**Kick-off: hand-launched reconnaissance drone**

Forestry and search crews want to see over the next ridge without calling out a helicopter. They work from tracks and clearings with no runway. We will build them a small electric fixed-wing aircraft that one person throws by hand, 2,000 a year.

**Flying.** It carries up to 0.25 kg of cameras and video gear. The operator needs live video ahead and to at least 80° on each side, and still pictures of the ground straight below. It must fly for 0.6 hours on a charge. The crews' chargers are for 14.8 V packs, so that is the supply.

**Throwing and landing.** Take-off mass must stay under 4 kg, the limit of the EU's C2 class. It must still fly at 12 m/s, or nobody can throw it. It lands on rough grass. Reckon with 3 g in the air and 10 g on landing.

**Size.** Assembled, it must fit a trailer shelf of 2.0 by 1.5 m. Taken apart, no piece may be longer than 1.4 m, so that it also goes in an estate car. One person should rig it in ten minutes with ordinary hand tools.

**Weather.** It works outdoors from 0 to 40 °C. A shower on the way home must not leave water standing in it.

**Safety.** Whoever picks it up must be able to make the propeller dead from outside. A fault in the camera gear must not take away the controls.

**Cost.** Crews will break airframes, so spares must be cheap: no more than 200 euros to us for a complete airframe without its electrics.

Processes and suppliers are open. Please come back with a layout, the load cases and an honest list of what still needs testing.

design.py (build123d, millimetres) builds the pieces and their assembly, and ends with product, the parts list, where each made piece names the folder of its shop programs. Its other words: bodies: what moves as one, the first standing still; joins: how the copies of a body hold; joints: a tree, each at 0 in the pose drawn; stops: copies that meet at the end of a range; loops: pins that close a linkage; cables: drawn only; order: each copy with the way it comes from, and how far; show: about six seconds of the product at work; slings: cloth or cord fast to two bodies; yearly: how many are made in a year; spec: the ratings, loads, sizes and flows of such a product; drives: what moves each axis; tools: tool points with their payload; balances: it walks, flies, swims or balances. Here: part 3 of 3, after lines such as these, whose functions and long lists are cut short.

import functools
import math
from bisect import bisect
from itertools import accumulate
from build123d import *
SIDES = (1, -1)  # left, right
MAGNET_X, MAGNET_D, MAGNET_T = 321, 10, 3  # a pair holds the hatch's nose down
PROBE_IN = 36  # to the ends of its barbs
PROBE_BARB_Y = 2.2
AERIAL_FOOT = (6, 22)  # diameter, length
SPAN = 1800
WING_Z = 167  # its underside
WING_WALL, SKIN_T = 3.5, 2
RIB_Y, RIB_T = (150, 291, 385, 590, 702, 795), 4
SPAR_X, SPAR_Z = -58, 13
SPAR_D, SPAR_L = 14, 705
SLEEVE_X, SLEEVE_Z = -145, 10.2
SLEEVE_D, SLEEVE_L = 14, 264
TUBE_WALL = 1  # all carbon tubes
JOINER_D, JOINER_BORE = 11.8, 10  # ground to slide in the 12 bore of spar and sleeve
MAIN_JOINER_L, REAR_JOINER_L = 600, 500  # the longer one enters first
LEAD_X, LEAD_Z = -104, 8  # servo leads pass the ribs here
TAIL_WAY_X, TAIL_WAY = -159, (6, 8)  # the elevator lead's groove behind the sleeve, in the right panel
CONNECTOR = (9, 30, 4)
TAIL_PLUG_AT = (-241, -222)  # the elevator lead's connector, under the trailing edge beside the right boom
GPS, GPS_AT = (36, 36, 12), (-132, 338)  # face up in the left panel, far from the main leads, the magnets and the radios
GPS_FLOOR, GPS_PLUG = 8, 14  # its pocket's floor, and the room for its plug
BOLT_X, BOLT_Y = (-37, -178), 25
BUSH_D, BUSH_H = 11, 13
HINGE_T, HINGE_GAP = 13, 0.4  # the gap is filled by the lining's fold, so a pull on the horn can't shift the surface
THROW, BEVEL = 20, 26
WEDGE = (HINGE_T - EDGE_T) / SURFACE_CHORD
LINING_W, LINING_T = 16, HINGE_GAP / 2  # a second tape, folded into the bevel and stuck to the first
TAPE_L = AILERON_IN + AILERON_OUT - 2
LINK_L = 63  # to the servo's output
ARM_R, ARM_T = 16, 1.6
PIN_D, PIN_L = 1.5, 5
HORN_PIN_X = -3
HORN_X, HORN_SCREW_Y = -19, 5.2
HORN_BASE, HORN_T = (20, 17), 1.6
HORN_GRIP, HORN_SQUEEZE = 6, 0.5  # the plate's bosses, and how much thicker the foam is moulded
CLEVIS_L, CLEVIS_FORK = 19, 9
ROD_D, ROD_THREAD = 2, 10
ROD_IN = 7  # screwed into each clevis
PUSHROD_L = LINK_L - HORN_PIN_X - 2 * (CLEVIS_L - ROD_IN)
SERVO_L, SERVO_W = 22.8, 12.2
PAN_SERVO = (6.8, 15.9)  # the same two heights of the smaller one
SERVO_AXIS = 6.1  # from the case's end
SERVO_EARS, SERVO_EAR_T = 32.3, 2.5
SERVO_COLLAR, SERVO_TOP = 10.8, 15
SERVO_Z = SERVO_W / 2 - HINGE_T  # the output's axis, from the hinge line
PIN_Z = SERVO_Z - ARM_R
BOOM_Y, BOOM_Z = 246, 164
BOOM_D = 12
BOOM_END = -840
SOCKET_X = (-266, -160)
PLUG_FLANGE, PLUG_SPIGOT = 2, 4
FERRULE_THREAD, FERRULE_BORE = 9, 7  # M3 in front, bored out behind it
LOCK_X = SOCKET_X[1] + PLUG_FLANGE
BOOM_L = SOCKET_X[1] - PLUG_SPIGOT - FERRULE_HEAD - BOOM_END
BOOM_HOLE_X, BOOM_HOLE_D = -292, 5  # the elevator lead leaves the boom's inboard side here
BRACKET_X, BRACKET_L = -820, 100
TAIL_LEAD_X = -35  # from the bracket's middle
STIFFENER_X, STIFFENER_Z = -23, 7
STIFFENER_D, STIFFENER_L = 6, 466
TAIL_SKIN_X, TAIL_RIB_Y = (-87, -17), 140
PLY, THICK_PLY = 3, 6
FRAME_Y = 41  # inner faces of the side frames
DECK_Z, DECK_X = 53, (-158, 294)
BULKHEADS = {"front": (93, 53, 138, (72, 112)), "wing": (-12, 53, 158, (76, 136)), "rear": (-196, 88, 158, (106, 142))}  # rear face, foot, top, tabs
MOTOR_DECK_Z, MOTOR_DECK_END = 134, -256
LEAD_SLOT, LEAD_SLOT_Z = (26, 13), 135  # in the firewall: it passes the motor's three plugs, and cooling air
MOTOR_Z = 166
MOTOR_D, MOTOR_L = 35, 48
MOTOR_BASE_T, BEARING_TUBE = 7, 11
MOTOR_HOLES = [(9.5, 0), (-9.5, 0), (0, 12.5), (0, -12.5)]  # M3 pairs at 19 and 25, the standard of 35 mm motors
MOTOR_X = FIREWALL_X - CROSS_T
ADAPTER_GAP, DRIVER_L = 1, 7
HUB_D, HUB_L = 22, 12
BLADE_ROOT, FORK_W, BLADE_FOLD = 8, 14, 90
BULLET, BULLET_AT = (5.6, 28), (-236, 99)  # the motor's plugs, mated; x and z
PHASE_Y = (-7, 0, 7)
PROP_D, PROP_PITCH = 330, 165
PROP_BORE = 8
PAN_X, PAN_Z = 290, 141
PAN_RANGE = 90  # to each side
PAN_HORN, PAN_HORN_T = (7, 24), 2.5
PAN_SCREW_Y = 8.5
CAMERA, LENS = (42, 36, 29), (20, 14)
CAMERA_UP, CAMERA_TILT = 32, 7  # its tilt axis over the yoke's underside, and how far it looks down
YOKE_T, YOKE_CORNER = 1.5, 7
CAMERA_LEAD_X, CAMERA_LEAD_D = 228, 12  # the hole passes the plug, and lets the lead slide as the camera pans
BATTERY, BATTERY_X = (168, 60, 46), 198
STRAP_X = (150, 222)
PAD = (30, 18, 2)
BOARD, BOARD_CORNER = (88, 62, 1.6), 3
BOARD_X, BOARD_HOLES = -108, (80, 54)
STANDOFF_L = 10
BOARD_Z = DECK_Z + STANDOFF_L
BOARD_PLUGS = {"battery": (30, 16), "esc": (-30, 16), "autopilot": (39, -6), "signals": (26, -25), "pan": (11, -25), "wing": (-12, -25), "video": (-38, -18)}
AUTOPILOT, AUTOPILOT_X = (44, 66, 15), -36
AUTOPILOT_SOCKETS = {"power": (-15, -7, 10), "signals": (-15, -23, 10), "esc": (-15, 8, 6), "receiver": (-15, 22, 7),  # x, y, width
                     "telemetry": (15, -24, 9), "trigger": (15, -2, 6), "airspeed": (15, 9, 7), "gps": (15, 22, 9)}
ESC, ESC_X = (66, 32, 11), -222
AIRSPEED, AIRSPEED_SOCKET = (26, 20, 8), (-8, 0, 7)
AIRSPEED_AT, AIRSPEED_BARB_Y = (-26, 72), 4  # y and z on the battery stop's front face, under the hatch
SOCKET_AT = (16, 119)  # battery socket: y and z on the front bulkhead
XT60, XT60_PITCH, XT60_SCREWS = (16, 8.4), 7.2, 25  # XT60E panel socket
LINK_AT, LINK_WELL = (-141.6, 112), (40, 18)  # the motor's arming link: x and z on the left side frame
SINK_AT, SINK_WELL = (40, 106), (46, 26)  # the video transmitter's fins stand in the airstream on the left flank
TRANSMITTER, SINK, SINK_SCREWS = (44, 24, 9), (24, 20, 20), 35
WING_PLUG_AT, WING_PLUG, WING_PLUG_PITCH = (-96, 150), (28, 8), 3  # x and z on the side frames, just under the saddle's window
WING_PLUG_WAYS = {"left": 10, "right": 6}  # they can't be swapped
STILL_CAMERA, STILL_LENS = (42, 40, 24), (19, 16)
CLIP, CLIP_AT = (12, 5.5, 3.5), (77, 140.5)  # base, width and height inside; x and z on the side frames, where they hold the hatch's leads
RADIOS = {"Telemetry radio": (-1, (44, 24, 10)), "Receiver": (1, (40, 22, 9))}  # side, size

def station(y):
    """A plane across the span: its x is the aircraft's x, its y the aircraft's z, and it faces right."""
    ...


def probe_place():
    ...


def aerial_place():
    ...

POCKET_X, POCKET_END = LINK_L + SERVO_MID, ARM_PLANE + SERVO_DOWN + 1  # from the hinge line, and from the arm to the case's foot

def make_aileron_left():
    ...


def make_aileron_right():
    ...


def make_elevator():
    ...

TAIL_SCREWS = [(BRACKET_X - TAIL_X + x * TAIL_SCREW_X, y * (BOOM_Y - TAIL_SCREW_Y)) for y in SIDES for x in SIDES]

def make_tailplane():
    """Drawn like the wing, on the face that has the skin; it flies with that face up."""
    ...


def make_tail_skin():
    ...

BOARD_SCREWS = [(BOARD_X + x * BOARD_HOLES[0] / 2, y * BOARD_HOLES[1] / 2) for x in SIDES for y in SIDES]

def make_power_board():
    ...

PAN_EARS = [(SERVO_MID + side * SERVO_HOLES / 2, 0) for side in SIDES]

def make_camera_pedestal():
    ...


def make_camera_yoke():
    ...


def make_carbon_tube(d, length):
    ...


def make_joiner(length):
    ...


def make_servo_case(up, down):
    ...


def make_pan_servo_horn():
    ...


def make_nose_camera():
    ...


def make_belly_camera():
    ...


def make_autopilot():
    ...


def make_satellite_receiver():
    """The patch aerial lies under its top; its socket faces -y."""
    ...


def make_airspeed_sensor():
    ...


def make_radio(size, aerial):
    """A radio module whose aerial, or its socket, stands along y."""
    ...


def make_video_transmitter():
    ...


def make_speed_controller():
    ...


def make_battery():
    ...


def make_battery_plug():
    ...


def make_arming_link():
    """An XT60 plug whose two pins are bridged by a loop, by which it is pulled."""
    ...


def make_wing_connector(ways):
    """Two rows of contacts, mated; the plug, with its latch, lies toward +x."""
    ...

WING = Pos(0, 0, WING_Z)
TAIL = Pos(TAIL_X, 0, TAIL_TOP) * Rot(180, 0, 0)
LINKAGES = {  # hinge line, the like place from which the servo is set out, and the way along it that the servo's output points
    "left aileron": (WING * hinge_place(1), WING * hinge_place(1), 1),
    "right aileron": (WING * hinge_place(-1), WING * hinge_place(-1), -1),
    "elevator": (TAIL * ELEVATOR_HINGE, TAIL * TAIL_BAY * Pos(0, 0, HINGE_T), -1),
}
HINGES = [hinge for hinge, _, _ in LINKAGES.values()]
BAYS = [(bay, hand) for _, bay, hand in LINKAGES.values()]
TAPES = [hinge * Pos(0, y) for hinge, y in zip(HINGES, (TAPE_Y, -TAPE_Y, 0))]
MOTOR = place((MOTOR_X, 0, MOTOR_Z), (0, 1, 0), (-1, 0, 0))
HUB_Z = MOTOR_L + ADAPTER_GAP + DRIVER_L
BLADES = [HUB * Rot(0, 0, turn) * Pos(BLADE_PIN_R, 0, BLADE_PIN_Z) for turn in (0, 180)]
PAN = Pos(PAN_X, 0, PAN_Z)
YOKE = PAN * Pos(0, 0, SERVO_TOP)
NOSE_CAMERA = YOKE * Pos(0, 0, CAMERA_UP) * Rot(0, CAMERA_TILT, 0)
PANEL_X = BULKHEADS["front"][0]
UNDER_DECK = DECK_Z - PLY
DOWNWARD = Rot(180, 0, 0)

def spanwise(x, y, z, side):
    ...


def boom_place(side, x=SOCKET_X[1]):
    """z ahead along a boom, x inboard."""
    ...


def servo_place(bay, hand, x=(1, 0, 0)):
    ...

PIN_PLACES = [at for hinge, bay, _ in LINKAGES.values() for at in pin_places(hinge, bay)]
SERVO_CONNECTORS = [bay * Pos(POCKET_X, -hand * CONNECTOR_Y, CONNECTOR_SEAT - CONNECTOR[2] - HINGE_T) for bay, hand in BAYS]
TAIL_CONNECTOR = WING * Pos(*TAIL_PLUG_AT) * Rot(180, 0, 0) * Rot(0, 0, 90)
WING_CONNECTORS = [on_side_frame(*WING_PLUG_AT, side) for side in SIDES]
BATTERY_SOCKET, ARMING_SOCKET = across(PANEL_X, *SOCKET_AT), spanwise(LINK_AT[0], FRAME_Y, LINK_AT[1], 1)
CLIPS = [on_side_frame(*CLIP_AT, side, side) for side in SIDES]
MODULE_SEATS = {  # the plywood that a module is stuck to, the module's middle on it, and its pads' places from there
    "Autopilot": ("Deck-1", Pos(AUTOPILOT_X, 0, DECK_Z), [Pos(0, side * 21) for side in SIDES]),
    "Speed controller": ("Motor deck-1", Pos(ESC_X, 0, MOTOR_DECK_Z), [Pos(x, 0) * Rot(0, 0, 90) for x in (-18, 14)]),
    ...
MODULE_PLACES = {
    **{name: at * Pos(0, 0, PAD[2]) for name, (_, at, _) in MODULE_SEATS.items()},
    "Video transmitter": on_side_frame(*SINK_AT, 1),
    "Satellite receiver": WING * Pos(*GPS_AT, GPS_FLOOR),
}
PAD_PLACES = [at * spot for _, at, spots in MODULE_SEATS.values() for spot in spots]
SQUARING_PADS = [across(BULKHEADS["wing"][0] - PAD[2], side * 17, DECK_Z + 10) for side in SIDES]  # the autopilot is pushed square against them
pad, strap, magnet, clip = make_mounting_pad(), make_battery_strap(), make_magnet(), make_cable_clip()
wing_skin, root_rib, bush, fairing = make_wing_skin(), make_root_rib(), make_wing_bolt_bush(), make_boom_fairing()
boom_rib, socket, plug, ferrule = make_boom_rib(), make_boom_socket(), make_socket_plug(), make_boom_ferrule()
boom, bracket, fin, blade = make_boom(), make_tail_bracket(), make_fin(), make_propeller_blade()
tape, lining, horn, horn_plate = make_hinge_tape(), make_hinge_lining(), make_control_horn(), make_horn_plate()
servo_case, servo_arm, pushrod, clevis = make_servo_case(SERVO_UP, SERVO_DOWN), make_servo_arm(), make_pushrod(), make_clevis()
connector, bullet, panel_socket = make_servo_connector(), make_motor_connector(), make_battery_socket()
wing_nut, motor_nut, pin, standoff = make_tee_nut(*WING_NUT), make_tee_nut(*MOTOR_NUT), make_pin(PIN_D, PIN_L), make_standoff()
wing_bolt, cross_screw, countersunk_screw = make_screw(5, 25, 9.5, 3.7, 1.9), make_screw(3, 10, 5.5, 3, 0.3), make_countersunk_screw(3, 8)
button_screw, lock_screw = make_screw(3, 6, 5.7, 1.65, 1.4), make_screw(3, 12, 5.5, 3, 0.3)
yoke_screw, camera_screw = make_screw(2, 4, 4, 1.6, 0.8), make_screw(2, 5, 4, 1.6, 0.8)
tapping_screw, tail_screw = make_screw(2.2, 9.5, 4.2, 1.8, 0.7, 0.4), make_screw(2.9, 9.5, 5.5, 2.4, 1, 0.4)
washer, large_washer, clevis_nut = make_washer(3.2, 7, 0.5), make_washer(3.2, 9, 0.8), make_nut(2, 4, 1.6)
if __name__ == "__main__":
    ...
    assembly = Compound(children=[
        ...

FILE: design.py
        WING * spanwise(SLEEVE_X, -REAR_JOINER_L / 2, SLEEVE_Z, 1) * make_joiner(REAR_JOINER_L),  # Rear joiner-1
        *[WING * Pos(x, side * BOLT_Y) * bush for x in BOLT_X for side in SIDES],  # Wing bolt bush
        *[WING * Pos(x, side * BOLT_Y, BUSH_H) * wing_bolt for x in BOLT_X for side in SIDES],  # Wing bolt
        *[WING * station(side * BOOM_Y).location * boom_rib for side in SIDES],  # Boom rib
        *[boom_place(side) * socket for side in SIDES],  # Boom socket
        *[boom_place(side) * plug for side in SIDES],  # Socket plug
        *[WING * Pos(0, side * BOOM_Y) * fairing for side in SIDES],  # Boom fairing
        *[boom_place(side, SOCKET_X[1] - PLUG_SPIGOT) * ferrule for side in SIDES],  # Boom ferrule
        *[boom_place(side, LOCK_X) * lock_screw for side in SIDES],  # Boom lock screw, thread lock
        *[boom_place(side, BOOM_END) * boom for side in SIDES],  # Boom
        *[Pos(BRACKET_X, side * BOOM_Y, BOOM_Z) * Rot(0, 0, 90 + side * 90) * bracket for side in SIDES],  # Tail bracket
        *[Pos(BRACKET_X, side * BOOM_Y, BOOM_Z) * fin for side in SIDES],  # Fin
        TAIL * make_tailplane(),  # Tailplane-1
        TAIL * make_tail_skin(),  # Tail skin-1
        TAIL * spanwise(STIFFENER_X, -STIFFENER_L / 2, STIFFENER_Z, 1) * make_carbon_tube(STIFFENER_D, STIFFENER_L),  # Tail stiffener-1
        *[TAIL * Pos(x, y) * DOWNWARD * large_washer for x, y in TAIL_SCREWS],  # Tail washer
        *[TAIL * Pos(x, y, -0.8) * DOWNWARD * tail_screw for x, y in TAIL_SCREWS],  # Tail screw
        HINGES[0] * make_aileron_left(),  # Aileron left-1
        HINGES[1] * make_aileron_right(),  # Aileron right-1
        HINGES[2] * make_elevator(),  # Elevator-1
        *[at * Rot(0, -math.degrees(math.atan(WEDGE)), 0) * tape for at in TAPES],  # Hinge tape
        *[at * lining for at in TAPES],  # Hinge lining
        *[hinge * horn for hinge in HINGES],  # Control horn
        *[hinge * Pos(HORN_X, 0, HORN_GRIP - HINGE_T) * horn_plate for hinge in HINGES],  # Horn plate
        *[hinge * Pos(HORN_X, side * HORN_SCREW_Y, -HINGE_T - HORN_T) * DOWNWARD * tapping_screw for hinge in HINGES for side in SIDES],  # Horn screw
        *[servo_place(*bay) * servo_case for bay in BAYS],  # Servo case
        *[servo_place(*bay, (0, 0, -1)) * servo_arm for bay in BAYS],  # Servo arm
        *[at * connector for at in SERVO_CONNECTORS],  # Servo connector
        TAIL_CONNECTOR * connector,  # Tail connector-1
        *[at * Pos(0, 0, CLEVIS_L - ROD_IN) * pushrod for at in PIN_PLACES[::2]],  # Pushrod
        *[at * clevis for at in PIN_PLACES],  # Clevis
        *[at * Pos(0, 0, CLEVIS_L) * clevis_nut for at in PIN_PLACES],  # Clevis lock nut
        *[at * station(PIN_L / 2).location * pin for at in PIN_PLACES],  # Clevis pin
        PAN * make_camera_pedestal(),  # Camera pedestal-1
        PAN * make_servo_case(*PAN_SERVO),  # Pan servo case-1
        PAN * make_pan_servo_horn(),  # Pan servo horn-1
        *[PAN * Pos(x, y, SERVO_EAR_T) * tapping_screw for x, y in PAN_EARS],  # Pan servo screw
        YOKE * make_camera_yoke(),  # Camera yoke-1
        *[YOKE * Pos(0, side * PAN_SCREW_Y, YOKE_T) * yoke_screw for side in SIDES],  # Yoke screw, thread lock
        NOSE_CAMERA * make_nose_camera(),  # Nose camera-1
        *[YOKE * spanwise(0, CAMERA[1] / 2 + YOKE_T, CAMERA_UP, side) * camera_screw for side in SIDES],  # Camera screw, nylon patch
        Pos(BATTERY_X, 0, DECK_Z) * make_battery(),  # Battery-1
        *[Pos(x, 0, UNDER_DECK) * strap for x in STRAP_X],  # Battery strap
        BATTERY_SOCKET * panel_socket,  # Battery socket-1
        BATTERY_SOCKET * Pos(0, 0, 1) * make_battery_plug(),  # Battery plug-1
        ARMING_SOCKET * panel_socket,  # Arming socket-1
        ARMING_SOCKET * Pos(0, 0, 1) * make_arming_link(),  # Arming link-1
        *[at * Pos(side * XT60_SCREWS / 2, 0, PLY) * button_screw for at in (BATTERY_SOCKET, ARMING_SOCKET) for side in SIDES],  # Socket screw, thread lock
        WING_CONNECTORS[0] * make_wing_connector(WING_PLUG_WAYS["left"]),  # Wing connector left-1
        WING_CONNECTORS[1] * make_wing_connector(WING_PLUG_WAYS["right"]),  # Wing connector right-1
        Pos(BOARD_X, 0, BOARD_Z) * make_power_board(),  # Power board-1
        *[Pos(x, y, DECK_Z) * standoff for x, y in BOARD_SCREWS],  # Standoff
        *[Pos(x, y, UNDER_DECK) * DOWNWARD * button_screw for x, y in BOARD_SCREWS],  # Standoff screw, thread lock
        *[Pos(x, y, BOARD_Z + BOARD[2]) * button_screw for x, y in BOARD_SCREWS],  # Board screw, thread lock
        *[at * clip for at in CLIPS],  # Cable clip
        *[at * pad for at in (*PAD_PLACES, *SQUARING_PADS)],  # Mounting pad
        MODULE_PLACES["Autopilot"] * make_autopilot(),  # Autopilot-1
        MODULE_PLACES["Speed controller"] * make_speed_controller(),  # Speed controller-1
        MODULE_PLACES["Belly camera"] * make_belly_camera(),  # Belly camera-1
        MODULE_PLACES["Airspeed sensor"] * make_airspeed_sensor(),  # Airspeed sensor-1
        MODULE_PLACES["Satellite receiver"] * make_satellite_receiver(),  # Satellite receiver-1
        MODULE_PLACES["Video transmitter"] * make_video_transmitter(),  # Video transmitter-1
        *[spanwise(SINK_AT[0] + side * SINK_SCREWS / 2, FRAME_Y + PLY, SINK_AT[1], 1) * button_screw for side in SIDES],  # Transmitter screw, thread lock
        MODULE_PLACES["Telemetry radio"] * make_radio(RADIOS["Telemetry radio"][1], 12),  # Telemetry radio-1
        MODULE_PLACES["Receiver"] * make_radio(RADIOS["Receiver"][1], 32),  # Receiver-1
    ])


# ---------------------------------------------------------------- the product


def xyz(at, *point):
    return [round(v, 3) for v in (at * Pos(*point or (0, 0, 0))).position]


def way(at, *direction):
    return [round(b - a, 6) for a, b in zip(at.position, (at * Pos(*direction)).position)]


def copies(name, *numbers):
    return [f"{name}-{n}" for n in numbers]


def made(material, finish, *names, **more):
    return {name: {"folder": name.lower().replace(" ", "_"), "material": material, "finish": finish, **more} for name in names}


def bought(name, material, finish, grams, **more):
    return {"bought": name, "material": material, "finish": finish, "grams": grams, **more}


def carbon(d, length, bore=None, note=""):
    bore = bore or d - 2 * TUBE_WALL
    grams = round(math.pi / 4 * (d * d - bore * bore) * length * 1.5e-3)
    return bought(f"carbon fibre tube {d} x {bore}{note}, cut to {length}", "carbon fibre", "#141517 plastic", grams)


def thread(d, pitch, start, end, male=False):
    return {"male": male, "d": d, "pitch": pitch, "from": list(start), "to": list(end)}


def put(names, direction=(0, 0, 1), travel=40):
    return {"put": [names] if isinstance(names, str) else list(names), "from": list(direction), "travel": travel}


def joined(how, name, *others):
    return [[name, other, how] for other in others]


FOAM, DARK = "#aeb2b5 plastic", "black plastic"
MOTOR_NAME = "brushless outrunner motor 2826 (35 x 48), 710 KV, 14.8 V, 45 A, shaft 5, two ball bearings, sensorless"
SERVO_NAME = "hobby servo 20 g, metal gears, 0.41 N m, 0.08 s, 5 V, with potentiometer"
PAN_SERVO_NAME = "hobby servo micro 13 g, metal gears, 0.18 N m, 0.1 s, 5 V, with potentiometer"
CLEVIS_NAME = "clevis M2, nylon, with its grooved snap-in pin 1.5"
PROPELLER_NAME = f"folding propeller 13 x 6.5 ({PROP_D} x {PROP_PITCH}), right-hand, two blades on an aluminium hub, bore {PROP_BORE}"
CONNECTOR_NAME = "servo lead connector, plug and socket, 3 pins at 2.54, keyed"
ADAPTER_NAME = "propeller adapter with collet clamp, 5 to M8 left-hand"
PIECES = {
    **made("foam", FOAM, "Pod half left", "Pod half right", "Hatch", "Wing panel left", "Wing panel right", "Wing skin", "Aileron left", "Aileron right",
           "Boom fairing", "Tailplane", "Tail skin", "Elevator", "Fin"),
    **made("foam", DARK, "Mounting pad"),
    **made("fabric", FOAM, "Hinge tape", flexible=True),
    **made("plywood", "plywood", "Side frame", "Deck", "Front bulkhead", "Wing bulkhead", "Rear bulkhead", "Wing saddle", "Bolt block", "Motor deck",
           "Motor cheek", "Firewall", "Battery stop", "Window block", "Root rib"),
    **made("PA6-GF30", FOAM, "Boom rib", "Tail bracket", "Control horn"),
    **made("PA6", FOAM, "Wing bolt bush", "Horn plate"),
    **made("ASA", DARK, "Camera pedestal"),
    **made("PET", FOAM, "Belly skid"),
    **made("PC", "clear", "Camera window"),
    **made("aluminium 6061-T6", "aluminium", "Probe sleeve"),
    **made("aluminium 6061-T6", "black anodised", "Boom socket", "Socket plug", "Boom ferrule", "Motor cross"),
    **made("aluminium 5052-H32", "grey anodised", "Camera yoke"),
    **made("stainless steel 304", "stainless steel", "Pushrod"),
    **made("FR4", "green", "Power board"),
    "Wing spar": carbon(SPAR_D, SPAR_L),
    "Joiner sleeve": carbon(SLEEVE_D, SLEEVE_L),
    "Main joiner": carbon(JOINER_D, MAIN_JOINER_L, JOINER_BORE, ", ground, telescopic"),
    "Rear joiner": carbon(JOINER_D, REAR_JOINER_L, JOINER_BORE, ", ground, telescopic"),
    "Boom": carbon(BOOM_D, BOOM_L, note=f", one hole of {BOOM_HOLE_D} in its wall"),
    "Tail stiffener": carbon(STIFFENER_D, STIFFENER_L),
    "Hatch band": bought("rubber band 8 x 2, 300 round, EPDM 60 Shore A", "rubber EPDM", "black rubber", 5.5),
    "Hatch magnet": {"bought": f"MAGNET {MAGNET_D}x{MAGNET_T}"},
    "Hinge lining": bought(f"self-adhesive woven hinge tape {LINING_W} x {LINING_T}, cut to {TAPE_L}", "fabric", FOAM, 0.9, flexible=True),
    "Motor base": bought(MOTOR_NAME, "aluminium 7075", "black anodised", 22, threads=[thread(3, 0.5, (x, y, 0), (x, y, MOTOR_BASE_T)) for x, y in MOTOR_HOLES]),
    "Motor windings": bought(MOTOR_NAME, "copper on silicon steel", "copper", 84),
    "Motor bell": bought(MOTOR_NAME, "aluminium and steel", "black anodised", 62),
    "Collet adapter": bought(ADAPTER_NAME, "aluminium", "aluminium", 8, threads=[thread(8, 1.25, (0, 0, DRIVER_L + HUB_L - 2), (0, 0, DRIVER_L + 2 * HUB_L), True)]),
    "Spinner nut": bought("spinner nut M8 left-hand, for a collet adapter", "aluminium", "black anodised", 8, threads=[thread(8, 1.25, (0, 0, 0), (0, 0, HUB_L + 1))]),
    "Propeller hub": bought(PROPELLER_NAME, "aluminium", "black anodised", 15),
    "Propeller blade": bought(PROPELLER_NAME, "PA6-GF30", "#2a2c2e plastic", 11),
    "Servo case": bought(SERVO_NAME, "pa6, glass-filled", DARK, 19),
    "Servo arm": bought(SERVO_NAME, "pom", DARK, 1),
    "Pan servo case": bought(PAN_SERVO_NAME, "pa6, glass-filled", DARK, 12.7),
    "Pan servo horn": bought(PAN_SERVO_NAME, "aluminium", "black anodised", 1.3,
                             threads=[thread(2, 0.4, (0, side * PAN_SCREW_Y, SERVO_TOP), (0, side * PAN_SCREW_Y, SERVO_TOP - PAN_HORN_T)) for side in SIDES]),
    "Clevis": bought(CLEVIS_NAME, "PA6", "white plastic", 0.3, threads=[thread(2, 0.4, (0, 0, CLEVIS_L), (0, 0, CLEVIS_L - ROD_IN - 1))]),
    "Clevis lock nut": {"bought": "ISO4032 M2"},
    "Clevis pin": bought(CLEVIS_NAME, "brass", "brass", 0.07),
    "Nose camera": bought("video camera, 7 to 22 V, 1.5 W, with wide lens", "ABS", DARK, 38,
                          threads=[thread(2, 0.4, (0, side * CAMERA[1] / 2, 0), (0, side * (CAMERA[1] / 2 - 4), 0)) for side in SIDES]),
    "Belly camera": bought("still camera module 20 MP with video out, 5 V, 2 W", "ABS", DARK, 70),
    "Pitot probe": bought("pitot-static probe 3 x 85, two barbs", "stainless steel 304", "stainless steel", 5),
    "Whip aerial": bought("whip aerial 433 MHz on a coaxial lead", "stainless steel 304", DARK, 4),
    "Autopilot": bought("autopilot with inertial sensors and barometer, 5 V, 1.5 W", "ABS", DARK, 33),
    "Speed controller": bought("brushless speed controller 60 A, 14.8 V, with brake and low-voltage cut-off", "aluminium", "red plastic", 55),
    "Airspeed sensor": bought("airspeed sensor, differential pressure, 5 V, 0.02 W", "ABS", DARK, 5),
    "Satellite receiver": bought("satellite receiver with compass, 5 V, 0.3 W", "ABS", DARK, 20),
    "Video transmitter": bought("video transmitter 5.8 GHz with heat sink, camera switch, 5 V output of 0.5 A and aerial, 7 to 26 V, 3 W", "aluminium", "black anodised", 32,
                                threads=[thread(3, 0.5, (side * SINK_SCREWS / 2, 0, 0), (side * SINK_SCREWS / 2, 0, 5)) for side in SIDES]),
    "Telemetry radio": bought("telemetry radio 433 MHz, 5 V, 0.5 W", "ABS", DARK, 14),
    "Receiver": bought("control receiver 2.4 GHz with aerial, 5 V, 0.3 W", "ABS", DARK, 11),
    # The pack has no protection board: the power board's fuses, the controller's cut-off and the autopilot's alarm guard it in use,
    # and the power board's low-voltage switch does if it is left plugged in. Its balance lead is left off
    "Battery": bought("lithium polymer battery pack 4S, 14.8 V, 10 Ah, 15 C, with balance lead", "lithium polymer", "blue plastic", 860),
    "Battery strap": bought("hook-and-loop strap 20 x 300", "fabric", "black fabric", 4.5, flexible=True),  # drawn without its 70 of overlap
    **{name: bought("XT60E panel socket, 60 A, with two M3 brass inserts", "PA6", "yellow plastic", 6,
                    threads=[thread(3, 0.5, (side * XT60_SCREWS / 2, 0, 0), (side * XT60_SCREWS / 2, 0, -4)) for side in SIDES])
       for name in ("Battery socket", "Arming socket")},
    "Battery plug": bought("XT60 plug, 60 A", "PA6", "yellow plastic", 4),
    "Arming link": bought("XT60 arming plug with a loop of 12 AWG, 60 A", "PA6", "red plastic", 6),
    # Connectors are drawn mated, as one piece
    **{name: bought(CONNECTOR_NAME, "PA6", DARK, 1.2) for name in ("Servo connector", "Tail connector")},
    **{f"Wing connector {side}": bought(f"wire-to-wire connector, plug and socket, {ways} ways at {WING_PLUG_PITCH}, keyed and latched, 5 A", "PA6", DARK, 0.4 * ways)
       for side, ways in WING_PLUG_WAYS.items()},
    "Motor connector": bought("bullet connector 3.5, plug and socket, sleeved, 60 A", "brass", DARK, 1.6),
    "Cable clip": bought("self-adhesive cable clip 12 x 12, nylon", "PA6", "white plastic", 0.3),
    "Standoff": bought("hexagon standoff M3 x 10, female-female, 5.5 across flats, brass", "brass", "brass", 1.76,
                       threads=[thread(3, 0.5, (0, 0, z), (0, 0, STANDOFF_L / 2)) for z in (0, STANDOFF_L)]),

    "Wing tee nut": bought("tee nut M5 x 8, four prongs, steel", "mild steel", "zinc steel", 2.7, threads=[thread(5, 0.8, (0, 0, -6.8), (0, 0, 1.2))]),
    **{f"{name} tee nut": bought("tee nut M3 x 6, four prongs, steel", "mild steel", "zinc steel", 0.8, threads=[thread(3, 0.5, (0, 0, -5.1), (0, 0, 0.9))])
       for name in ("Motor", "Window")},
    "Wing bolt": bought("nylon pan head screw M5 x 25", "PA6", "white plastic", 0.8, threads=[thread(5, 0.8, (0, 0, 0), (0, 0, -25), True)]),
    "Motor screw, thread lock": {"bought": "ISO10642 M3x8"},
    "Window screw": bought("nylon countersunk screw M3 x 8", "PA6", "white plastic", 0.09, threads=[thread(3, 0.5, (0, 0, -1.9), (0, 0, -8), True)]),  # too weak to craze the window
    "Cross screw, thread lock": {"bought": "ISO4762 M3x10"},
    "Cross washer": {"bought": "ISO7089 M3"},
    "Boom lock screw, thread lock": {"bought": "ISO4762 M3x12"},
    **{f"{name} screw, thread lock": {"bought": "ISO7380 M3x6"} for name in ("Socket", "Standoff", "Board", "Transmitter")},
    "Yoke screw, thread lock": {"bought": "ISO7045 M2x4"},
    "Camera screw, nylon patch": {"bought": "ISO7045 M2x5"},
    "Horn screw": {"bought": "TAPPING 2.2x9.5"},
    "Pan servo screw": {"bought": "TAPPING 2.2x9.5"},
    "Tail screw": {"bought": "TAPPING 2.9x9.5"},
    "Tail washer": bought("large or penny washer ISO7093 M3, 9 x 0.8, zinc steel", "mild steel", "zinc steel", 0.35),
}
PIECES["Boom ferrule"]["threads"] = [thread(3, 0.5, (0, 0, 0), (0, 0, -FERRULE_THREAD))]
PIECES["Pushrod"]["threads"] = [thread(2, 0.4, (0, 0, z), (0, 0, z + ROD_THREAD), True) for z in (0, PUSHROD_L - ROD_THREAD)]

FOUR = (1, 2, 3, 4)
HALVES = ["Pod half left-1", "Pod half right-1"]
PANELS = ["Wing panel left-1", "Wing panel right-1"]
SURFACES = ["Aileron left-1", "Aileron right-1", "Elevator-1"]
CARRIERS = [*PANELS, "Tailplane-1"]  # what each surface hangs on
CROSS_MEMBERS = ["Deck-1", "Front bulkhead-1", "Wing bulkhead-1", "Rear bulkhead-1", "Bolt block-1", "Bolt block-2", "Wing saddle-1"]
PAD_OWNERS = [*[name for name, (_, _, spots) in MODULE_SEATS.items() for _ in spots], *["squaring"] * len(SQUARING_PADS)]
PADS = {name: [f"Mounting pad-{k}" for k, owner in enumerate(PAD_OWNERS, 1) if owner == name] for name in PAD_OWNERS}

JOINS = [
    *[join for frame in copies("Side frame", 1, 2) for join in joined("glue", frame, *CROSS_MEMBERS)],
    *joined("glue", "Wing saddle-1", "Bolt block-1", "Bolt block-2"),
    *joined("glue", "Deck-1", "Front bulkhead-1", "Wing bulkhead-1", "Battery stop-1"),
    *[join for cheek_copy in copies("Motor cheek", 1, 2) for join in joined("glue", cheek_copy, "Rear bulkhead-1", "Motor deck-1", "Firewall-1")],
    ["Motor deck-1", "Rear bulkhead-1", "glue"],
    # Tee nuts are pushed into their slits and glued
    *[[f"Wing tee nut-{n}", f"Bolt block-{(n + 1) // 2}", "glue"] for n in FOUR],
    *[[f"Window tee nut-{n}", f"Window block-{n}", "glue"] for n in (1, 2)],
    *joined("glue", "Firewall-1", *copies("Motor tee nut", *FOUR)),
    [*HALVES, "glue"],
    *[join for n, half in enumerate(HALVES, 1) for join in joined(
        "glue", half, f"Side frame-{n}", "Firewall-1", "Battery stop-1", "Probe sleeve-1", *copies("Window block", 1, 2), "Belly skid-1", "Whip aerial-1", "Hatch magnet-1")],
    ["Pitot probe-1", "Probe sleeve-1", "glue"],
    *joined("tie", "Hatch band-1", "Hatch-1", *HALVES),  # it is stretched round them, and rolls off for each battery change
    *joined("glue", "Hatch-1", "Camera pedestal-1", "Hatch magnet-2"),
    [*copies("Hatch magnet", 1, 2), "magnet"],
    *[join for strap_copy in copies("Battery strap", 1, 2) for join in joined("tie", strap_copy, "Battery-1", "Deck-1")],  # closed by hook and loop
    # Sprung contacts hold these two, and a hand pulls them
    ["Battery plug-1", "Battery socket-1", "press"],
    ["Arming link-1", "Arming socket-1", "press"],
    ["Collet adapter-1", "Motor bell-1", "clamp"],
    # Pads and clips are self-adhesive; of a connector only the socket's half is glued
    *[join for name, (seat, _, _) in MODULE_SEATS.items() for pad_copy in PADS[name] for join in joined("glue", pad_copy, f"{name}-1", seat)],
    *joined("glue", "Wing bulkhead-1", *PADS["squaring"]),
    *[join for n, side in enumerate(WING_PLUG_WAYS, 1) for join in joined("glue", f"Side frame-{n}", f"Cable clip-{n}", f"Wing connector {side}-1")],
    ["Satellite receiver-1", PANELS[0], "glue"],
    ["Tail connector-1", PANELS[1], "glue"],
    # The joiners cure in the right panel with the left one pushed on dry, so that they take its pitch
    ["Main joiner-1", "Wing spar-2", "glue"],
    ["Rear joiner-1", "Joiner sleeve-2", "glue"],
    *joined("glue", "Tailplane-1", "Tail skin-1", "Tail stiffener-1", "Tail bracket-1", "Tail bracket-2"),
]
for n, panel_copy in enumerate(PANELS, 1):
    JOINS += [
        *joined("glue", panel_copy, *[f"{name}-{n}" for name in ("Wing skin", "Root rib", "Wing spar", "Joiner sleeve", "Boom rib", "Boom fairing")],
                *copies("Wing bolt bush", n, n + 2)),
        *joined("glue", f"Boom rib-{n}", f"Wing spar-{n}", f"Joiner sleeve-{n}", f"Boom socket-{n}"),
        *joined("glue", f"Boom socket-{n}", f"Socket plug-{n}", f"Boom fairing-{n}"),
        [f"Boom fairing-{n}", f"Wing skin-{n}", "glue"],
        *joined("glue", f"Boom-{n}", f"Boom ferrule-{n}", f"Tail bracket-{n}"),
        [f"Fin-{n}", f"Tail bracket-{n}", "glue"],
    ]

BODIES = {
    "airframe": [],
    "propeller": ["Motor bell-1", "Collet adapter-1", "Propeller hub-1", "Spinner nut-1"],
    "camera": ["Pan servo horn-1", "Camera yoke-1", "Nose camera-1", *copies("Yoke screw, thread lock", 1, 2), *copies("Camera screw, nylon patch", 1, 2)],
}
JOINTS = [
    {"name": "propeller", "type": "hinge", "on": "airframe", "moves": "propeller", "at": xyz(MOTOR), "axis": [1, 0, 0]},  # clockwise, seen from behind
    {"name": "camera pan", "type": "hinge", "on": "airframe", "moves": "camera", "at": xyz(PAN), "axis": [0, 0, 1], "range": [-PAN_RANGE, PAN_RANGE]},
]
DRIVES = [
    {"joint": "propeller", "by": ["Motor windings-1", "Motor bell-1"], "rated": 0.55, "peak": 0.7, "speed": 8250 * 6},
    {"joint": "camera pan", "by": ["Pan servo case-1", "Pan servo horn-1"], "rated": 0.06, "peak": 0.18, "speed": 600},
]
LOOPS, STOPS, SLINGS = [], [], []
for n, at in enumerate(BLADES, 1):  # the spin spreads a blade; when the motor is braked, the air or the ground folds it back
    BODIES[f"blade {n}"] = [f"Propeller blade-{n}"]
    JOINTS.append({"name": f"blade {n}", "type": "hinge", "on": "propeller", "moves": f"blade {n}", "at": xyz(at), "axis": way(at, 0, -1, 0),
                   "range": [0, BLADE_FOLD], "holds_by": "load"})
    STOPS += [{"joint": f"blade {n}", "at": end, "between": [f"Propeller blade-{n}", "Propeller hub-1"]} for end in (0, BLADE_FOLD)]
SERVO_STALL, SERVO_SPEED = 0.41, 750  # N m, degrees a second
LEVERAGE = -PIN_Z / ARM_R  # the horn's radius over the servo arm's
for n, (name, (hinge, bay, _)) in enumerate(LINKAGES.items(), 1):
    pair, axis = (2 * n - 1, 2 * n), way(hinge, 0, 1, 0)
    BODIES[name] = [SURFACES[n - 1], f"Control horn-{n}", f"Horn plate-{n}", *copies("Horn screw", *pair)]
    BODIES[f"{name} servo"] = [f"Servo arm-{n}"]
    BODIES[f"{name} pushrod"] = [f"Pushrod-{n}", *[copy for part in ("Clevis", "Clevis lock nut", "Clevis pin") for copy in copies(part, *pair)]]
    JOINTS += [
        {"name": name, "type": "hinge", "on": "airframe", "moves": name, "at": xyz(hinge), "axis": axis, "range": [-THROW, THROW], "flexes": f"Hinge tape-{n}"},
        {"name": f"{name} servo", "type": "hinge", "on": "airframe", "moves": f"{name} servo", "at": xyz(bay, LINK_L, 0, SERVO_Z), "axis": axis},
        {"name": f"{name} pushrod", "type": "hinge", "on": f"{name} servo", "moves": f"{name} pushrod", "at": xyz(bay, LINK_L, 0, PIN_Z), "axis": axis},
    ]
    LOOPS.append({"between": [f"{name} pushrod", name], "at": xyz(hinge, HORN_PIN_X, 0, PIN_Z), "axis": axis})
    DRIVES.append({"joint": name, "by": [f"Servo case-{n}", f"Servo arm-{n}"],
                   "rated": round(SERVO_STALL * LEVERAGE / 3, 2), "peak": round(SERVO_STALL * LEVERAGE, 2), "speed": round(SERVO_SPEED / LEVERAGE)})
    SLINGS.append([f"Hinge lining-{n}", "airframe", name])
    JOINS += [*joined("glue", f"Hinge tape-{n}", CARRIERS[n - 1], SURFACES[n - 1]), *joined("glue", f"Hinge lining-{n}", CARRIERS[n - 1], SURFACES[n - 1]),
              *joined("glue", CARRIERS[n - 1], f"Servo case-{n}", f"Servo connector-{n}")]
    JOINS += [[f"Clevis pin-{k}", f"Clevis-{k}", "press"] for k in pair]  # the pin snaps in by a groove that isn't drawn

AHEAD, AFT, LEFT, RIGHT, ABOVE, BELOW = (1, 0, 0), (-1, 0, 0), (0, 1, 0), (0, -1, 0), (0, 0, 1), (0, 0, -1)


def fit(name, direction, travel=40):
    """A module gets its pads and is pressed straight onto its seat."""
    _, at, _ = MODULE_SEATS[name]
    return [{"group": name, "steps": [put(f"{name}-1"), put(PADS[name], way(at, 0, 0, -1))]}, put(f"@{name}", direction, travel)]


def wire(n):
    """Lays a servo, its connector and their leads into the open hollows, before the skin goes on."""
    flat = way(BAYS[n - 1][0], 0, 0, -1)
    return [put([f"Servo case-{n}", f"Servo arm-{n}"], flat), put(f"Servo connector-{n}", flat)]


def rig(n):
    """Hangs a control surface and connects it to its servo."""
    hinge, pair = HINGES[n - 1], (2 * n - 1, 2 * n)
    flat, taped = way(hinge, 0, 0, -1), way(hinge, 0, 0, 1)
    return [
        {"group": f"surface {n}", "steps": [put(SURFACES[n - 1]), put(f"Horn plate-{n}", taped),
                                            put(f"Control horn-{n}", flat), put(copies("Horn screw", *pair), flat)]},
        put(f"Hinge lining-{n}", way(hinge, -1, 0, 0), 70),
        put(f"@surface {n}", way(hinge, -1, 0, 0), 70),
        put(f"Hinge tape-{n}", taped),
        {"group": f"pushrod {n}", "steps": [
            put(f"Pushrod-{n}"), *[put(f"{part}-{k}", way(PIN_PLACES[k - 1], 0, 0, -1)) for k in pair for part in ("Clevis lock nut", "Clevis")]]},
        put(f"@pushrod {n}", flat),
        put(copies("Clevis pin", *pair), way(hinge, 0, 1, 0), 12),
    ]


def wing_steps(n, inward, own):
    """own: the step that only this panel has."""
    return [
        put(PANELS[n - 1]),
        {"group": f"socket {n}", "steps": [put(f"Boom socket-{n}"), put(f"Socket plug-{n}", AHEAD)]},
        {"group": f"spars {n}", "steps": [put(f"Boom rib-{n}"), put([f"Wing spar-{n}", f"Joiner sleeve-{n}"], inward, SPAR_L), put(f"@socket {n}", LEFT)]},
        put(f"@spars {n}", BELOW),
        put(f"Root rib-{n}", inward),
        own,
        *wire(n),
        put(f"Wing skin-{n}", BELOW),
        put(f"Boom fairing-{n}", BELOW),
        put(copies("Wing bolt bush", n, n + 2)),
        *rig(n),
    ]


ORDER = [
    # Each plywood member gets its electrics while it lies loose on the bench, and the frame is wired before the foam closes round it
    put("Side frame-1"),
    put(["Cable clip-1", "Wing connector left-1", "Arming socket-1", "Video transmitter-1"], RIGHT),
    put([*copies("Socket screw, thread lock", 3, 4), *copies("Transmitter screw, thread lock", 1, 2)], LEFT),
    *fit("Receiver", RIGHT),
    {"group": "deck", "steps": [
        put("Deck-1"), put(["Battery stop-1", "Wing bulkhead-1"]), put(PADS["squaring"], AFT), *fit("Autopilot", ABOVE), *fit("Airspeed sensor", AHEAD),
        put(copies("Standoff", *FOUR)), put(copies("Standoff screw, thread lock", *FOUR), BELOW),
        put("Power board-1"), put(copies("Board screw, thread lock", *FOUR)),
        {"put": copies("Battery strap", 1, 2), "in_place": "threaded"}]},  # they are left open
    put("@deck", RIGHT, 100),
    {"group": "panel", "steps": [put("Front bulkhead-1"), put("Battery socket-1", AFT), put(copies("Socket screw, thread lock", 1, 2), AHEAD)]},
    put("@panel", RIGHT, 100),
    {"group": "firewall", "steps": [put("Firewall-1"), put(copies("Motor tee nut", *FOUR), AHEAD)]},
    {"group": "motor box", "steps": [put("Motor deck-1"), *fit("Speed controller", ABOVE), put("Motor cheek-1", LEFT), put("Motor cheek-2", RIGHT),
                                     put("@firewall", AFT), put("Rear bulkhead-1", AHEAD)]},
    put("@motor box", RIGHT, 100),
    put(copies("Motor connector", 1, 2, 3), BELOW),
    {"group": "saddle", "steps": [put(copies("Bolt block", 1, 2)), put(copies("Wing tee nut", *FOUR), BELOW), put("Wing saddle-1")]},
    put("@saddle", RIGHT, 100),
    {"group": "right frame", "steps": [put("Side frame-2"), put(["Cable clip-2", "Wing connector right-1"], LEFT), *fit("Telemetry radio", LEFT)]},
    put("@right frame", RIGHT, 60),
    put(HALVES[0], LEFT, 80),
    {"group": "probe", "steps": [put("Pitot probe-1"), put("Probe sleeve-1", way(probe_place(), 0, 0, 1), 100)]},
    put("@probe", RIGHT, 70),
    *[step for n in (1, 2) for step in ({"group": f"window block {n}", "steps": [put(f"Window block-{n}"), put(f"Window tee nut-{n}")]},
                                        put(f"@window block {n}", RIGHT, 70))],
    put("Whip aerial-1", RIGHT, 70),
    put(HALVES[1], RIGHT, 80),
    put("Hatch magnet-1"),
    put("Belly skid-1", BELOW),
    *fit("Belly camera", BELOW, 70),  # it is plugged in outside, and the port's walls guide it onto its seat
    put("Camera window-1", BELOW),
    put(copies("Window screw", 1, 2), BELOW),
    {"group": "motor", "steps": [put(["Motor base-1", "Motor windings-1", "Motor bell-1"]),
                                 put("Motor cross-1", AHEAD), put(copies("Motor screw, thread lock", *FOUR), AHEAD)]},
    put("@motor", AFT),
    put(copies("Cross washer", *FOUR), AFT, 70),
    put(copies("Cross screw, thread lock", *FOUR), AFT, 80),
    {"group": "left wing", "steps": wing_steps(1, RIGHT, put("Satellite receiver-1"))},
    # The booms are glued into their brackets while they are locked in a wing's sockets, which sets their length and pitch
    {"group": "tail", "steps": [
        put("Tailplane-1"), put("Tail stiffener-1"), *wire(3), put("Tail skin-1"),
        put(copies("Tail bracket", 1, 2), BELOW), put(copies("Tail washer", *FOUR)), put(copies("Tail screw", *FOUR)),
        put(copies("Boom", 1, 2)), put(copies("Boom ferrule", 1, 2), AHEAD), put(copies("Fin", 1, 2)), *rig(3)]},
    {"group": "wing", "steps": [*wing_steps(2, LEFT, put("Tail connector-1", BELOW)),
                                put(["Main joiner-1", "Rear joiner-1"], LEFT, 320), put("@left wing", LEFT, 320)]},
    {"put": ["@wing"], "path": [[0, 0, 45], [-30, 0, 0], [0, 0, 150]]},  # in under the aerial
    put(copies("Wing bolt", *FOUR)),
    put("@tail", AFT, 170),
    put(copies("Boom lock screw, thread lock", 1, 2), AHEAD, 70),
    put("Battery-1", ABOVE, 150),
    {"put": ["Battery plug-1"], "path": [[20, 0, 0], [0, 0, 90]]},
    {"group": "hatch", "steps": [
        put("Hatch-1"), put("Hatch magnet-2", BELOW), put("Camera pedestal-1"),
        put(["Pan servo case-1", "Pan servo horn-1"]), put(copies("Pan servo screw", 1, 2)),
        put("Camera yoke-1"), put(copies("Yoke screw, thread lock", 1, 2)), put("Nose camera-1"),
        put("Camera screw, nylon patch-1", LEFT), put("Camera screw, nylon patch-2", RIGHT)]},
    put("@hatch", ABOVE, 90),
    {"put": ["Hatch band-1"], "in_place": "opened"},  # it is endless, and is stretched over the nose
    put("Collet adapter-1", AFT),
    put(["Propeller hub-1", *copies("Propeller blade", 1, 2)], AFT),
    put("Spinner nut-1", AFT),
    put("Arming link-1", LEFT),  # last, just before the throw
]


def lead(d, finish, *corners, ends_on="airframe"):
    """A cable or hose through those corners, each rounded at three diameters."""
    points = [Vector(*corner) for corner in corners]
    ways = [(b - a).normalized() for a, b in zip(points, points[1:])]
    through = [(points[0], ways[0])]
    for corner, before, after in zip(points[1:], ways, ways[1:]):
        reach = 3 * d * math.tan(math.radians(before.get_angle(after)) / 2)
        through += [(corner - before * reach, before), (corner + after * reach, after)]
    through.append((points[-1], ways[-1]))
    bodies = ["airframe"] * (len(through) - 1) + [ends_on]
    return {"d": d, "finish": finish,
            "through": [[body, [round(v, 2) for v in at], [round(v, 4) for v in to]] for body, (at, to) in zip(bodies, through)]}


def servo_lead(abreast, *corners):
    """Three cores of 22 AWG: return, 5 V and pulse. abreast is the way in which they lie side by side at the start."""
    points = [Vector(*corner) for corner in corners]
    ways = [(b - a).normalized() for a, b in zip(points, points[1:])]
    shifts = [Vector(*abreast) * (CORE_D + 0.05)]
    for before, after in zip(ways, [*ways[1:], ways[-1]]):
        mitre = before + after
        shifts.append(shifts[-1] - before * (shifts[-1].dot(mitre) / before.dot(mitre)))
    return [lead(CORE_D, finish, *[point + shift * k for point, shift in zip(points, shifts)]) for k, finish in ((-1, BLACK), (0, RED), (1, ORANGE))]


def rising(point, z):
    """A plug, and the corner over it."""
    return [tuple(point), (point[0], point[1], z)]


def from_board(name, z, dx=0, dy=0):
    x, y = BOARD_PLUGS[name]
    return rising((BOARD_X + x + dx, y + dy, BOARD_Z + BOARD[2] + 3), z)


def into_autopilot(name, z):
    x, y, _ = AUTOPILOT_SOCKETS[name]
    return rising(xyz(MODULE_PLACES["Autopilot"], x, y, AUTOPILOT[2] - 1), z)[::-1]


def from_radio(name, end, out, up=0):
    """One of a radio's two sockets, end 1 the front one, and the corner so far inboard of it."""
    side, size = RADIOS.get(name, (1, TRANSMITTER))
    return [xyz(MODULE_PLACES[name], end * side * (size[0] / 2 - 5), up, z) for z in (size[2] - 1, size[2] + out)]


def from_connector(at, end, out=4):
    return [xyz(at, 0, end * (CONNECTOR[1] / 2 + reach), CONNECTOR[2] / 2) for reach in (0, out)]


def from_wing_connector(side, end, out, up):
    """end 1 is the wing's plug, -1 the pod's socket."""
    x, z = WING_PLUG_AT
    return [(x + end * (WING_PLUG[0] / 2 + reach), side * (FRAME_Y - WING_PLUG[1] / 2 + 0.5), z + up) for reach in (0, out)]


def wing_slack(side, up, out, y, low, x, z):
    """From a wing's plug, a loop down into the pod and up to a groove at x and z: it lets the wing lie beside its seat while it is plugged in."""
    plug, corner = from_wing_connector(side, 1, out, up)
    return [plug, corner, (corner[0], side * y, corner[2]), (corner[0], side * y, low), (x, side * y, low), (x, side * y, WING_Z + z)]


def into_aileron_connector(side):
    at = SERVO_CONNECTORS[side < 0]
    return [(LEAD_X + 2, side * (RIB_Y[2] + 8), WING_Z + LEAD_Z), xyz(at, 0, -side * (CONNECTOR[1] / 2 + 9), 6), *from_connector(at, -side, 2)[::-1]]


def into_servo(n):
    bay, hand = BAYS[n]
    return [*from_connector(SERVO_CONNECTORS[n], hand, 4), *[xyz(bay, POCKET_X, -hand * (POCKET_END + out), SERVO_Z) for out in (5, -1)]]


def through_clip(side):
    return [(CLIP_AT[0] + reach, side * (FRAME_Y - 1 - CLIP[2] / 2), CLIP_AT[1]) for reach in (-15, 26)]


def hatch_slack(side):
    """A fold under the hatch: 150 of slack, so that the hatch can be laid beside the pod."""
    return [(x, side * 27, z) for x, z in ((135, OVER_PANEL), (238, OVER_PANEL), (238, 126), (176, 126), (176, 109))]


def belly_slack(side):
    """A fold behind the belly camera: 70 of slack, so that it is plugged in outside the pod."""
    return [xyz(MODULE_PLACES["Belly camera"], -STILL_CAMERA[0] / 2 - 2.5, side * 6, 10), (2, -side * 6, 38), (2, -side * 6, 22), (24, -side * 14, 22)]


RED, BLACK, ORANGE, SIGNAL = "red rubber", "black rubber", "orange rubber", "grey rubber"
CORE_D = 1.3
POLE, OVER_PANEL = XT60_PITCH / 2, BULKHEADS["front"][2] + 5  # leads pass over the front bulkhead
ESC_Z, ESC_FRONT, ESC_REAR = MOTOR_DECK_Z + PAD[2] + ESC[2] / 2, ESC_X + ESC[0] / 2, ESC_X - ESC[0] / 2
LINK_CUPS = [xyz(ARMING_SOCKET, side * POLE, 0, -8) for side in SIDES]
PHASE_X = MOTOR_X - 3  # the leads leave the motor's base here, 3 clear of the bell
TAIL_LEAD = BRACKET_X + TAIL_LEAD_X + 1.5
GPS_LEAD = (GPS_AT[0], GPS_AT[1] - (GPS[1] + GPS_PLUG) / 2)

# Rails
#   14.8 V: battery, XT60 plug and socket (pulling it isolates everything), 12 AWG to the power board and its low-voltage switch, where four branches leave side by side,
#       each behind a fuse of its own, so that a fault in motor or camera gear leaves the aircraft its controls
#   motor, 40 A: two 30 A fuses and the shunt, 12 AWG through the arming link to the speed controller. The link is the stop: it is put in last
#       and pulled first, from outside, and without it the motor has no supply. Cruise takes 12 A; XT60 plugs bear 30 A for good and 60 A briefly,
#       so full throttle is for launch and climb. Three phases (52 A for seconds) in 14 AWG with bullet plugs; the controller brakes the motor
#   5 V servos, 5 A, limited at 6.3 (all three flight servos stall at 3 x 1.65 = 4.95): 5 A fuse and first converter; three-core leads
#       of 22 AWG, which also carry the autopilot's pulses, through one keyed connector for each wing panel
#   5 V avionics, 1.5 A: 2 A fuse and second converter, to the autopilot with the current and voltage readings; the autopilot feeds and reads
#       the receiver, telemetry radio, satellite receiver and airspeed sensor; the belly camera gets only its trigger from it, and no supply
#   14.8 V video, at most 0.9 A: 2 A fuse and filter, to the video transmitter, which feeds both cameras (the belly camera from its 5 V output)
#       and takes their signals; and to a third converter, 5 V and 1 A, for the pan servo alone
# A signal lead has several cores, supply and return among them, and is drawn as one; plugs on the board and the modules are left off
CABLES = [
    # Battery to power board, and from there through the arming link to the speed controller
    *[cable for pole, finish in ((POLE, RED), (-POLE, BLACK)) for y, z in [(SOCKET_AT[0] + pole, SOCKET_AT[1])] for cable in (
        lead(4, finish, *rising((131 + pole, -20, DECK_Z + BATTERY[2]), z), (131 + pole, y, z), (PANEL_X + 20, y, z)),
        lead(4, finish, *from_board("battery", z, dy=pole), (PANEL_X - 8, y, z)))],
    lead(4, RED, *from_board("esc", LINK_AT[1], dy=POLE), LINK_CUPS[0]),
    lead(4, RED, LINK_CUPS[1], (LINK_CUPS[1][0], 9, LINK_AT[1]), (-166, 9, ESC_Z), (ESC_FRONT, 9, ESC_Z)),
    lead(4, BLACK, *from_board("esc", 90, dy=-POLE), (-138, 2, 110), (-160, 2, ESC_Z), (ESC_FRONT, 2, ESC_Z)),
    # Phases; their slack lets the motor be drawn back until its plugs are out of the firewall's slot
    *[cable for y, finish in zip(PHASE_Y, (RED, BLACK, "yellow rubber")) for x, z in [BULLET_AT] for cable in (
        lead(3.2, finish, (ESC_REAR, y, ESC_Z), (-267, y, ESC_Z), (-267, y, 121), (-208, y, 121), (-208, y, z), (x + BULLET[1] / 2, y, z)),
        lead(3.2, finish, (x - BULLET[1] / 2, y, z), (-275, y, z), (-275, y, LEAD_SLOT_Z), (PHASE_X, y, LEAD_SLOT_Z),
             (PHASE_X, y, MOTOR_Z - math.sqrt((MOTOR_D / 2 - 0.5) ** 2 - y * y))))],
    # Autopilot to speed controller and power board
    lead(1.6, SIGNAL, (ESC_FRONT, -6, ESC_Z), (-150, -6, ESC_Z), (-120, -6, 104), *into_autopilot("esc", 104)),
    lead(2, SIGNAL, *from_board("autopilot", 92), *into_autopilot("power", 92)),
    lead(2, SIGNAL, *from_board("signals", 88), *into_autopilot("signals", 88)),
    # Power board and autopilot to the wing's two connectors
    *servo_lead(AHEAD, *from_board("wing", 132, -7.5), (-127.5, FRAME_Y - 12, 132), *from_wing_connector(1, -1, 17, 4)[::-1]),
    *servo_lead(AHEAD, *from_board("wing", 132), *from_wing_connector(-1, -1, 15, 3)[::-1]),
    *servo_lead(AHEAD, *from_board("wing", 120, 7.5), *from_wing_connector(-1, -1, 8, -3)[::-1]),
    lead(1.6, SIGNAL, *into_autopilot("gps", 100)[::-1], (-21, 25, 128), (-118, 22, 138), *from_wing_connector(1, -1, 8, -4)[::-1]),
    # Wing: aileron servos, each with a connector beside it, and the satellite receiver
    *[cable for side in SIDES for cable in servo_lead(LEFT, *wing_slack(side, 3.5, 9, 27, 106, LEAD_X + 2, LEAD_Z), *into_aileron_connector(side))],
    *[cable for n in range(3) for cable in servo_lead(way(BAYS[n][0], 1, 0, 0), *into_servo(n))],
    lead(1.6, SIGNAL, *wing_slack(1, -4, 14, 27, 100, LEAD_X - 2.5, LEAD_Z), (LEAD_X - 2.5, RIB_Y[1] - 8, WING_Z + LEAD_Z),
         (LEAD_X - 2.5, GPS_LEAD[1], WING_Z + SKIN_T + 1.2), (*GPS_LEAD, WING_Z + SKIN_T + 1.2), (*GPS_LEAD, WING_Z + GPS_FLOOR + GPS[2] / 2),
         xyz(MODULE_PLACES["Satellite receiver"], 0, -GPS[1] / 2, GPS[2] / 2)),
    # Elevator: along the right panel to the connector under its trailing edge, and from there through the boom to the servo's connector.
    # The contacts are clicked into their housings after the cores have passed the boom's hole
    *servo_lead(LEFT, *wing_slack(-1, -3, 16, 17, 122, TAIL_WAY_X, 5), (TAIL_WAY_X, TAIL_PLUG_AT[1], WING_Z + 4),
                (-196, TAIL_PLUG_AT[1], WING_Z + 3.4), (-216, TAIL_PLUG_AT[1], WING_Z - CONNECTOR[2] / 2), from_connector(TAIL_CONNECTOR, -1)[0]),
    *servo_lead(LEFT, from_connector(TAIL_CONNECTOR, 1)[0], (BOOM_HOLE_X, TAIL_PLUG_AT[1], BOOM_Z), (BOOM_HOLE_X, -BOOM_Y, BOOM_Z), (TAIL_LEAD, -BOOM_Y, BOOM_Z),
                (TAIL_LEAD + 2, 46 - BOOM_Y, BOOM_Z + 2), (BRACKET_X, 84 - BOOM_Y, BOOM_Z + 2), (BRACKET_X, 16 - TAIL_RIB_Y, BOOM_Z + 2),
                xyz(SERVO_CONNECTORS[2], 0, CONNECTOR[1] / 2 + 9, 5), *from_connector(SERVO_CONNECTORS[2], 1, 2)[::-1]),
    *servo_lead(AHEAD, *from_board("pan", 94), (-60, -12, 112), (46, -18, 128), *through_clip(-1), *hatch_slack(-1), (246, 0, 109), (246, 0, PAN_Z - 14),
                xyz(PAN, SERVO_AXIS - SERVO_L, 0, -14)),
    # Radios and sensors to the autopilot
    lead(1.6, SIGNAL, *from_radio("Receiver", 1, 22), (-51, 10, 88), *into_autopilot("receiver", 84)),
    lead(1.6, SIGNAL, *from_radio("Telemetry radio", -1, 6), (-42, -22, 100), *into_autopilot("telemetry", 96)),
    lead(1.6, SIGNAL, *[xyz(MODULE_PLACES["Airspeed sensor"], *AIRSPEED_SOCKET[:2], AIRSPEED[2] + z) for z in (-1, 8)],
         (306, -8, 45), (250, 27, 45), (22, 27, 45), (8, 14, 86), *into_autopilot("airspeed", 86)),
    lead(1.6, SIGNAL, *belly_slack(1), (12, -10, 84), *into_autopilot("trigger", 84)),
    # Video supply, both cameras and the aerial
    *[lead(1.2, finish, *from_board("video", 98 + side, dy=side), (-100, 2, 98 + side), (-30, 2, 98 + side), *from_radio("Video transmitter", -1, 28, side)[::-1])
      for side, finish in zip(SIDES, (RED, BLACK))],
    lead(1.6, BLACK, *belly_slack(-1), (34, 14, 70), *from_radio("Video transmitter", 1, 22, -2)[::-1]),
    lead(2, BLACK, *from_radio("Video transmitter", 1, 24, 2), (58, 6, 140), *through_clip(1), *hatch_slack(1),
         (CAMERA_LEAD_X, 0, 109), (CAMERA_LEAD_X, 0, 204), xyz(NOSE_CAMERA, -CAMERA[0] / 2 - 2.5, 0, 2), ends_on="camera"),
    lead(1.8, BLACK, *rising(xyz(MODULE_PLACES["Telemetry radio"], 0, RADIOS["Telemetry radio"][1][1] / 2 + 12, 5), 140), (-24, -20, 140), (50, -12, 146),
         *[xyz(aerial_place(), 0, 0, z) for z in (-36, 4 - AERIAL_FOOT[1])]),
    # Silicone hoses from the probe to the airspeed sensor
    *[lead(3, "clear", *rising(barb, 106 + 2.5 * side), (barb[0], side * PROBE_BARB_Y, 106 + 2.5 * side),
           *[xyz(probe_place(), 0, side * PROBE_BARB_Y, z - PROBE_IN) for z in (-22, 0)])
      for side in SIDES for barb in [xyz(MODULE_PLACES["Airspeed sensor"], AIRSPEED[0] / 2 + 5, side * AIRSPEED_BARB_Y, AIRSPEED[2] / 2)]],
]

product = {
    "name": "Hand-launched fixed-wing camera drone",
    "yearly": 2000,
    "pieces": PIECES,
    "bodies": BODIES,
    "joins": JOINS,
    "joints": JOINTS,
    "loops": LOOPS,
    "stops": STOPS,
    "slings": SLINGS,
    "drives": DRIVES,
    # The rated load of cameras and video gear, taken at the centre of mass; those that are drawn, with their pan mount, already use 0.17 kg of it
    "tools": [{"on": "Deck-1", "at": [-66, 0, DECK_Z], "payload_kg": 0.25}],
    "balances": True,  # it flies; on the ground it lies on its belly and one wing tip
    "cables": CABLES,
    "order": ORDER,
    "show": [
        {"move": {"propeller": 720, "left aileron": THROW, "right aileron": -THROW}, "seconds": 1.2, "steady": True},
        {"move": {"propeller": 1800, "left aileron": -THROW, "right aileron": THROW, "camera pan": 80}, "seconds": 1.4, "steady": True},
        {"move": {"propeller": 2880, "left aileron": 0, "right aileron": 0, "elevator": THROW}, "seconds": 1.2, "steady": True},
        {"move": {"propeller": 3960, "elevator": -THROW, "camera pan": -80}, "seconds": 1.4, "steady": True},
        {"move": {"propeller": 4680, "elevator": 0, "camera pan": 0}, "seconds": 1, "steady": True},
        {"move": {"blade 1": BLADE_FOLD, "blade 2": BLADE_FOLD}, "seconds": 0.6},  # braked for the landing
    ],
    "spec": {
        "grams": 3000,
        "size": [1345, SPAN, 390],
        "volts": 14.8,
        "watts": 180,  # in cruise; 600 at full throttle
        "run_hours": 0.6,
        "use": "outdoor",
        "loads": [*[{"on": f"Wing spar-{n}", "newtons": 50, "way": [0, 0, 1], "at": [SPAR_X, side * 430, WING_Z + SPAR_Z]}
                    for n, side in enumerate(SIDES, 1)],  # lift at 3 g
                  {"on": "Tail stiffener-1", "newtons": 25, "way": [0, 0, -1], "at": [BRACKET_X, 0, BOOM_Z]},  # the tail's mass in a 10 g landing
                  {"on": "Propeller hub-1", "newtons": 25, "way": [1, 0, 0], "at": xyz(MOTOR, 0, 0, HUB_Z)}],  # full thrust
    },
}
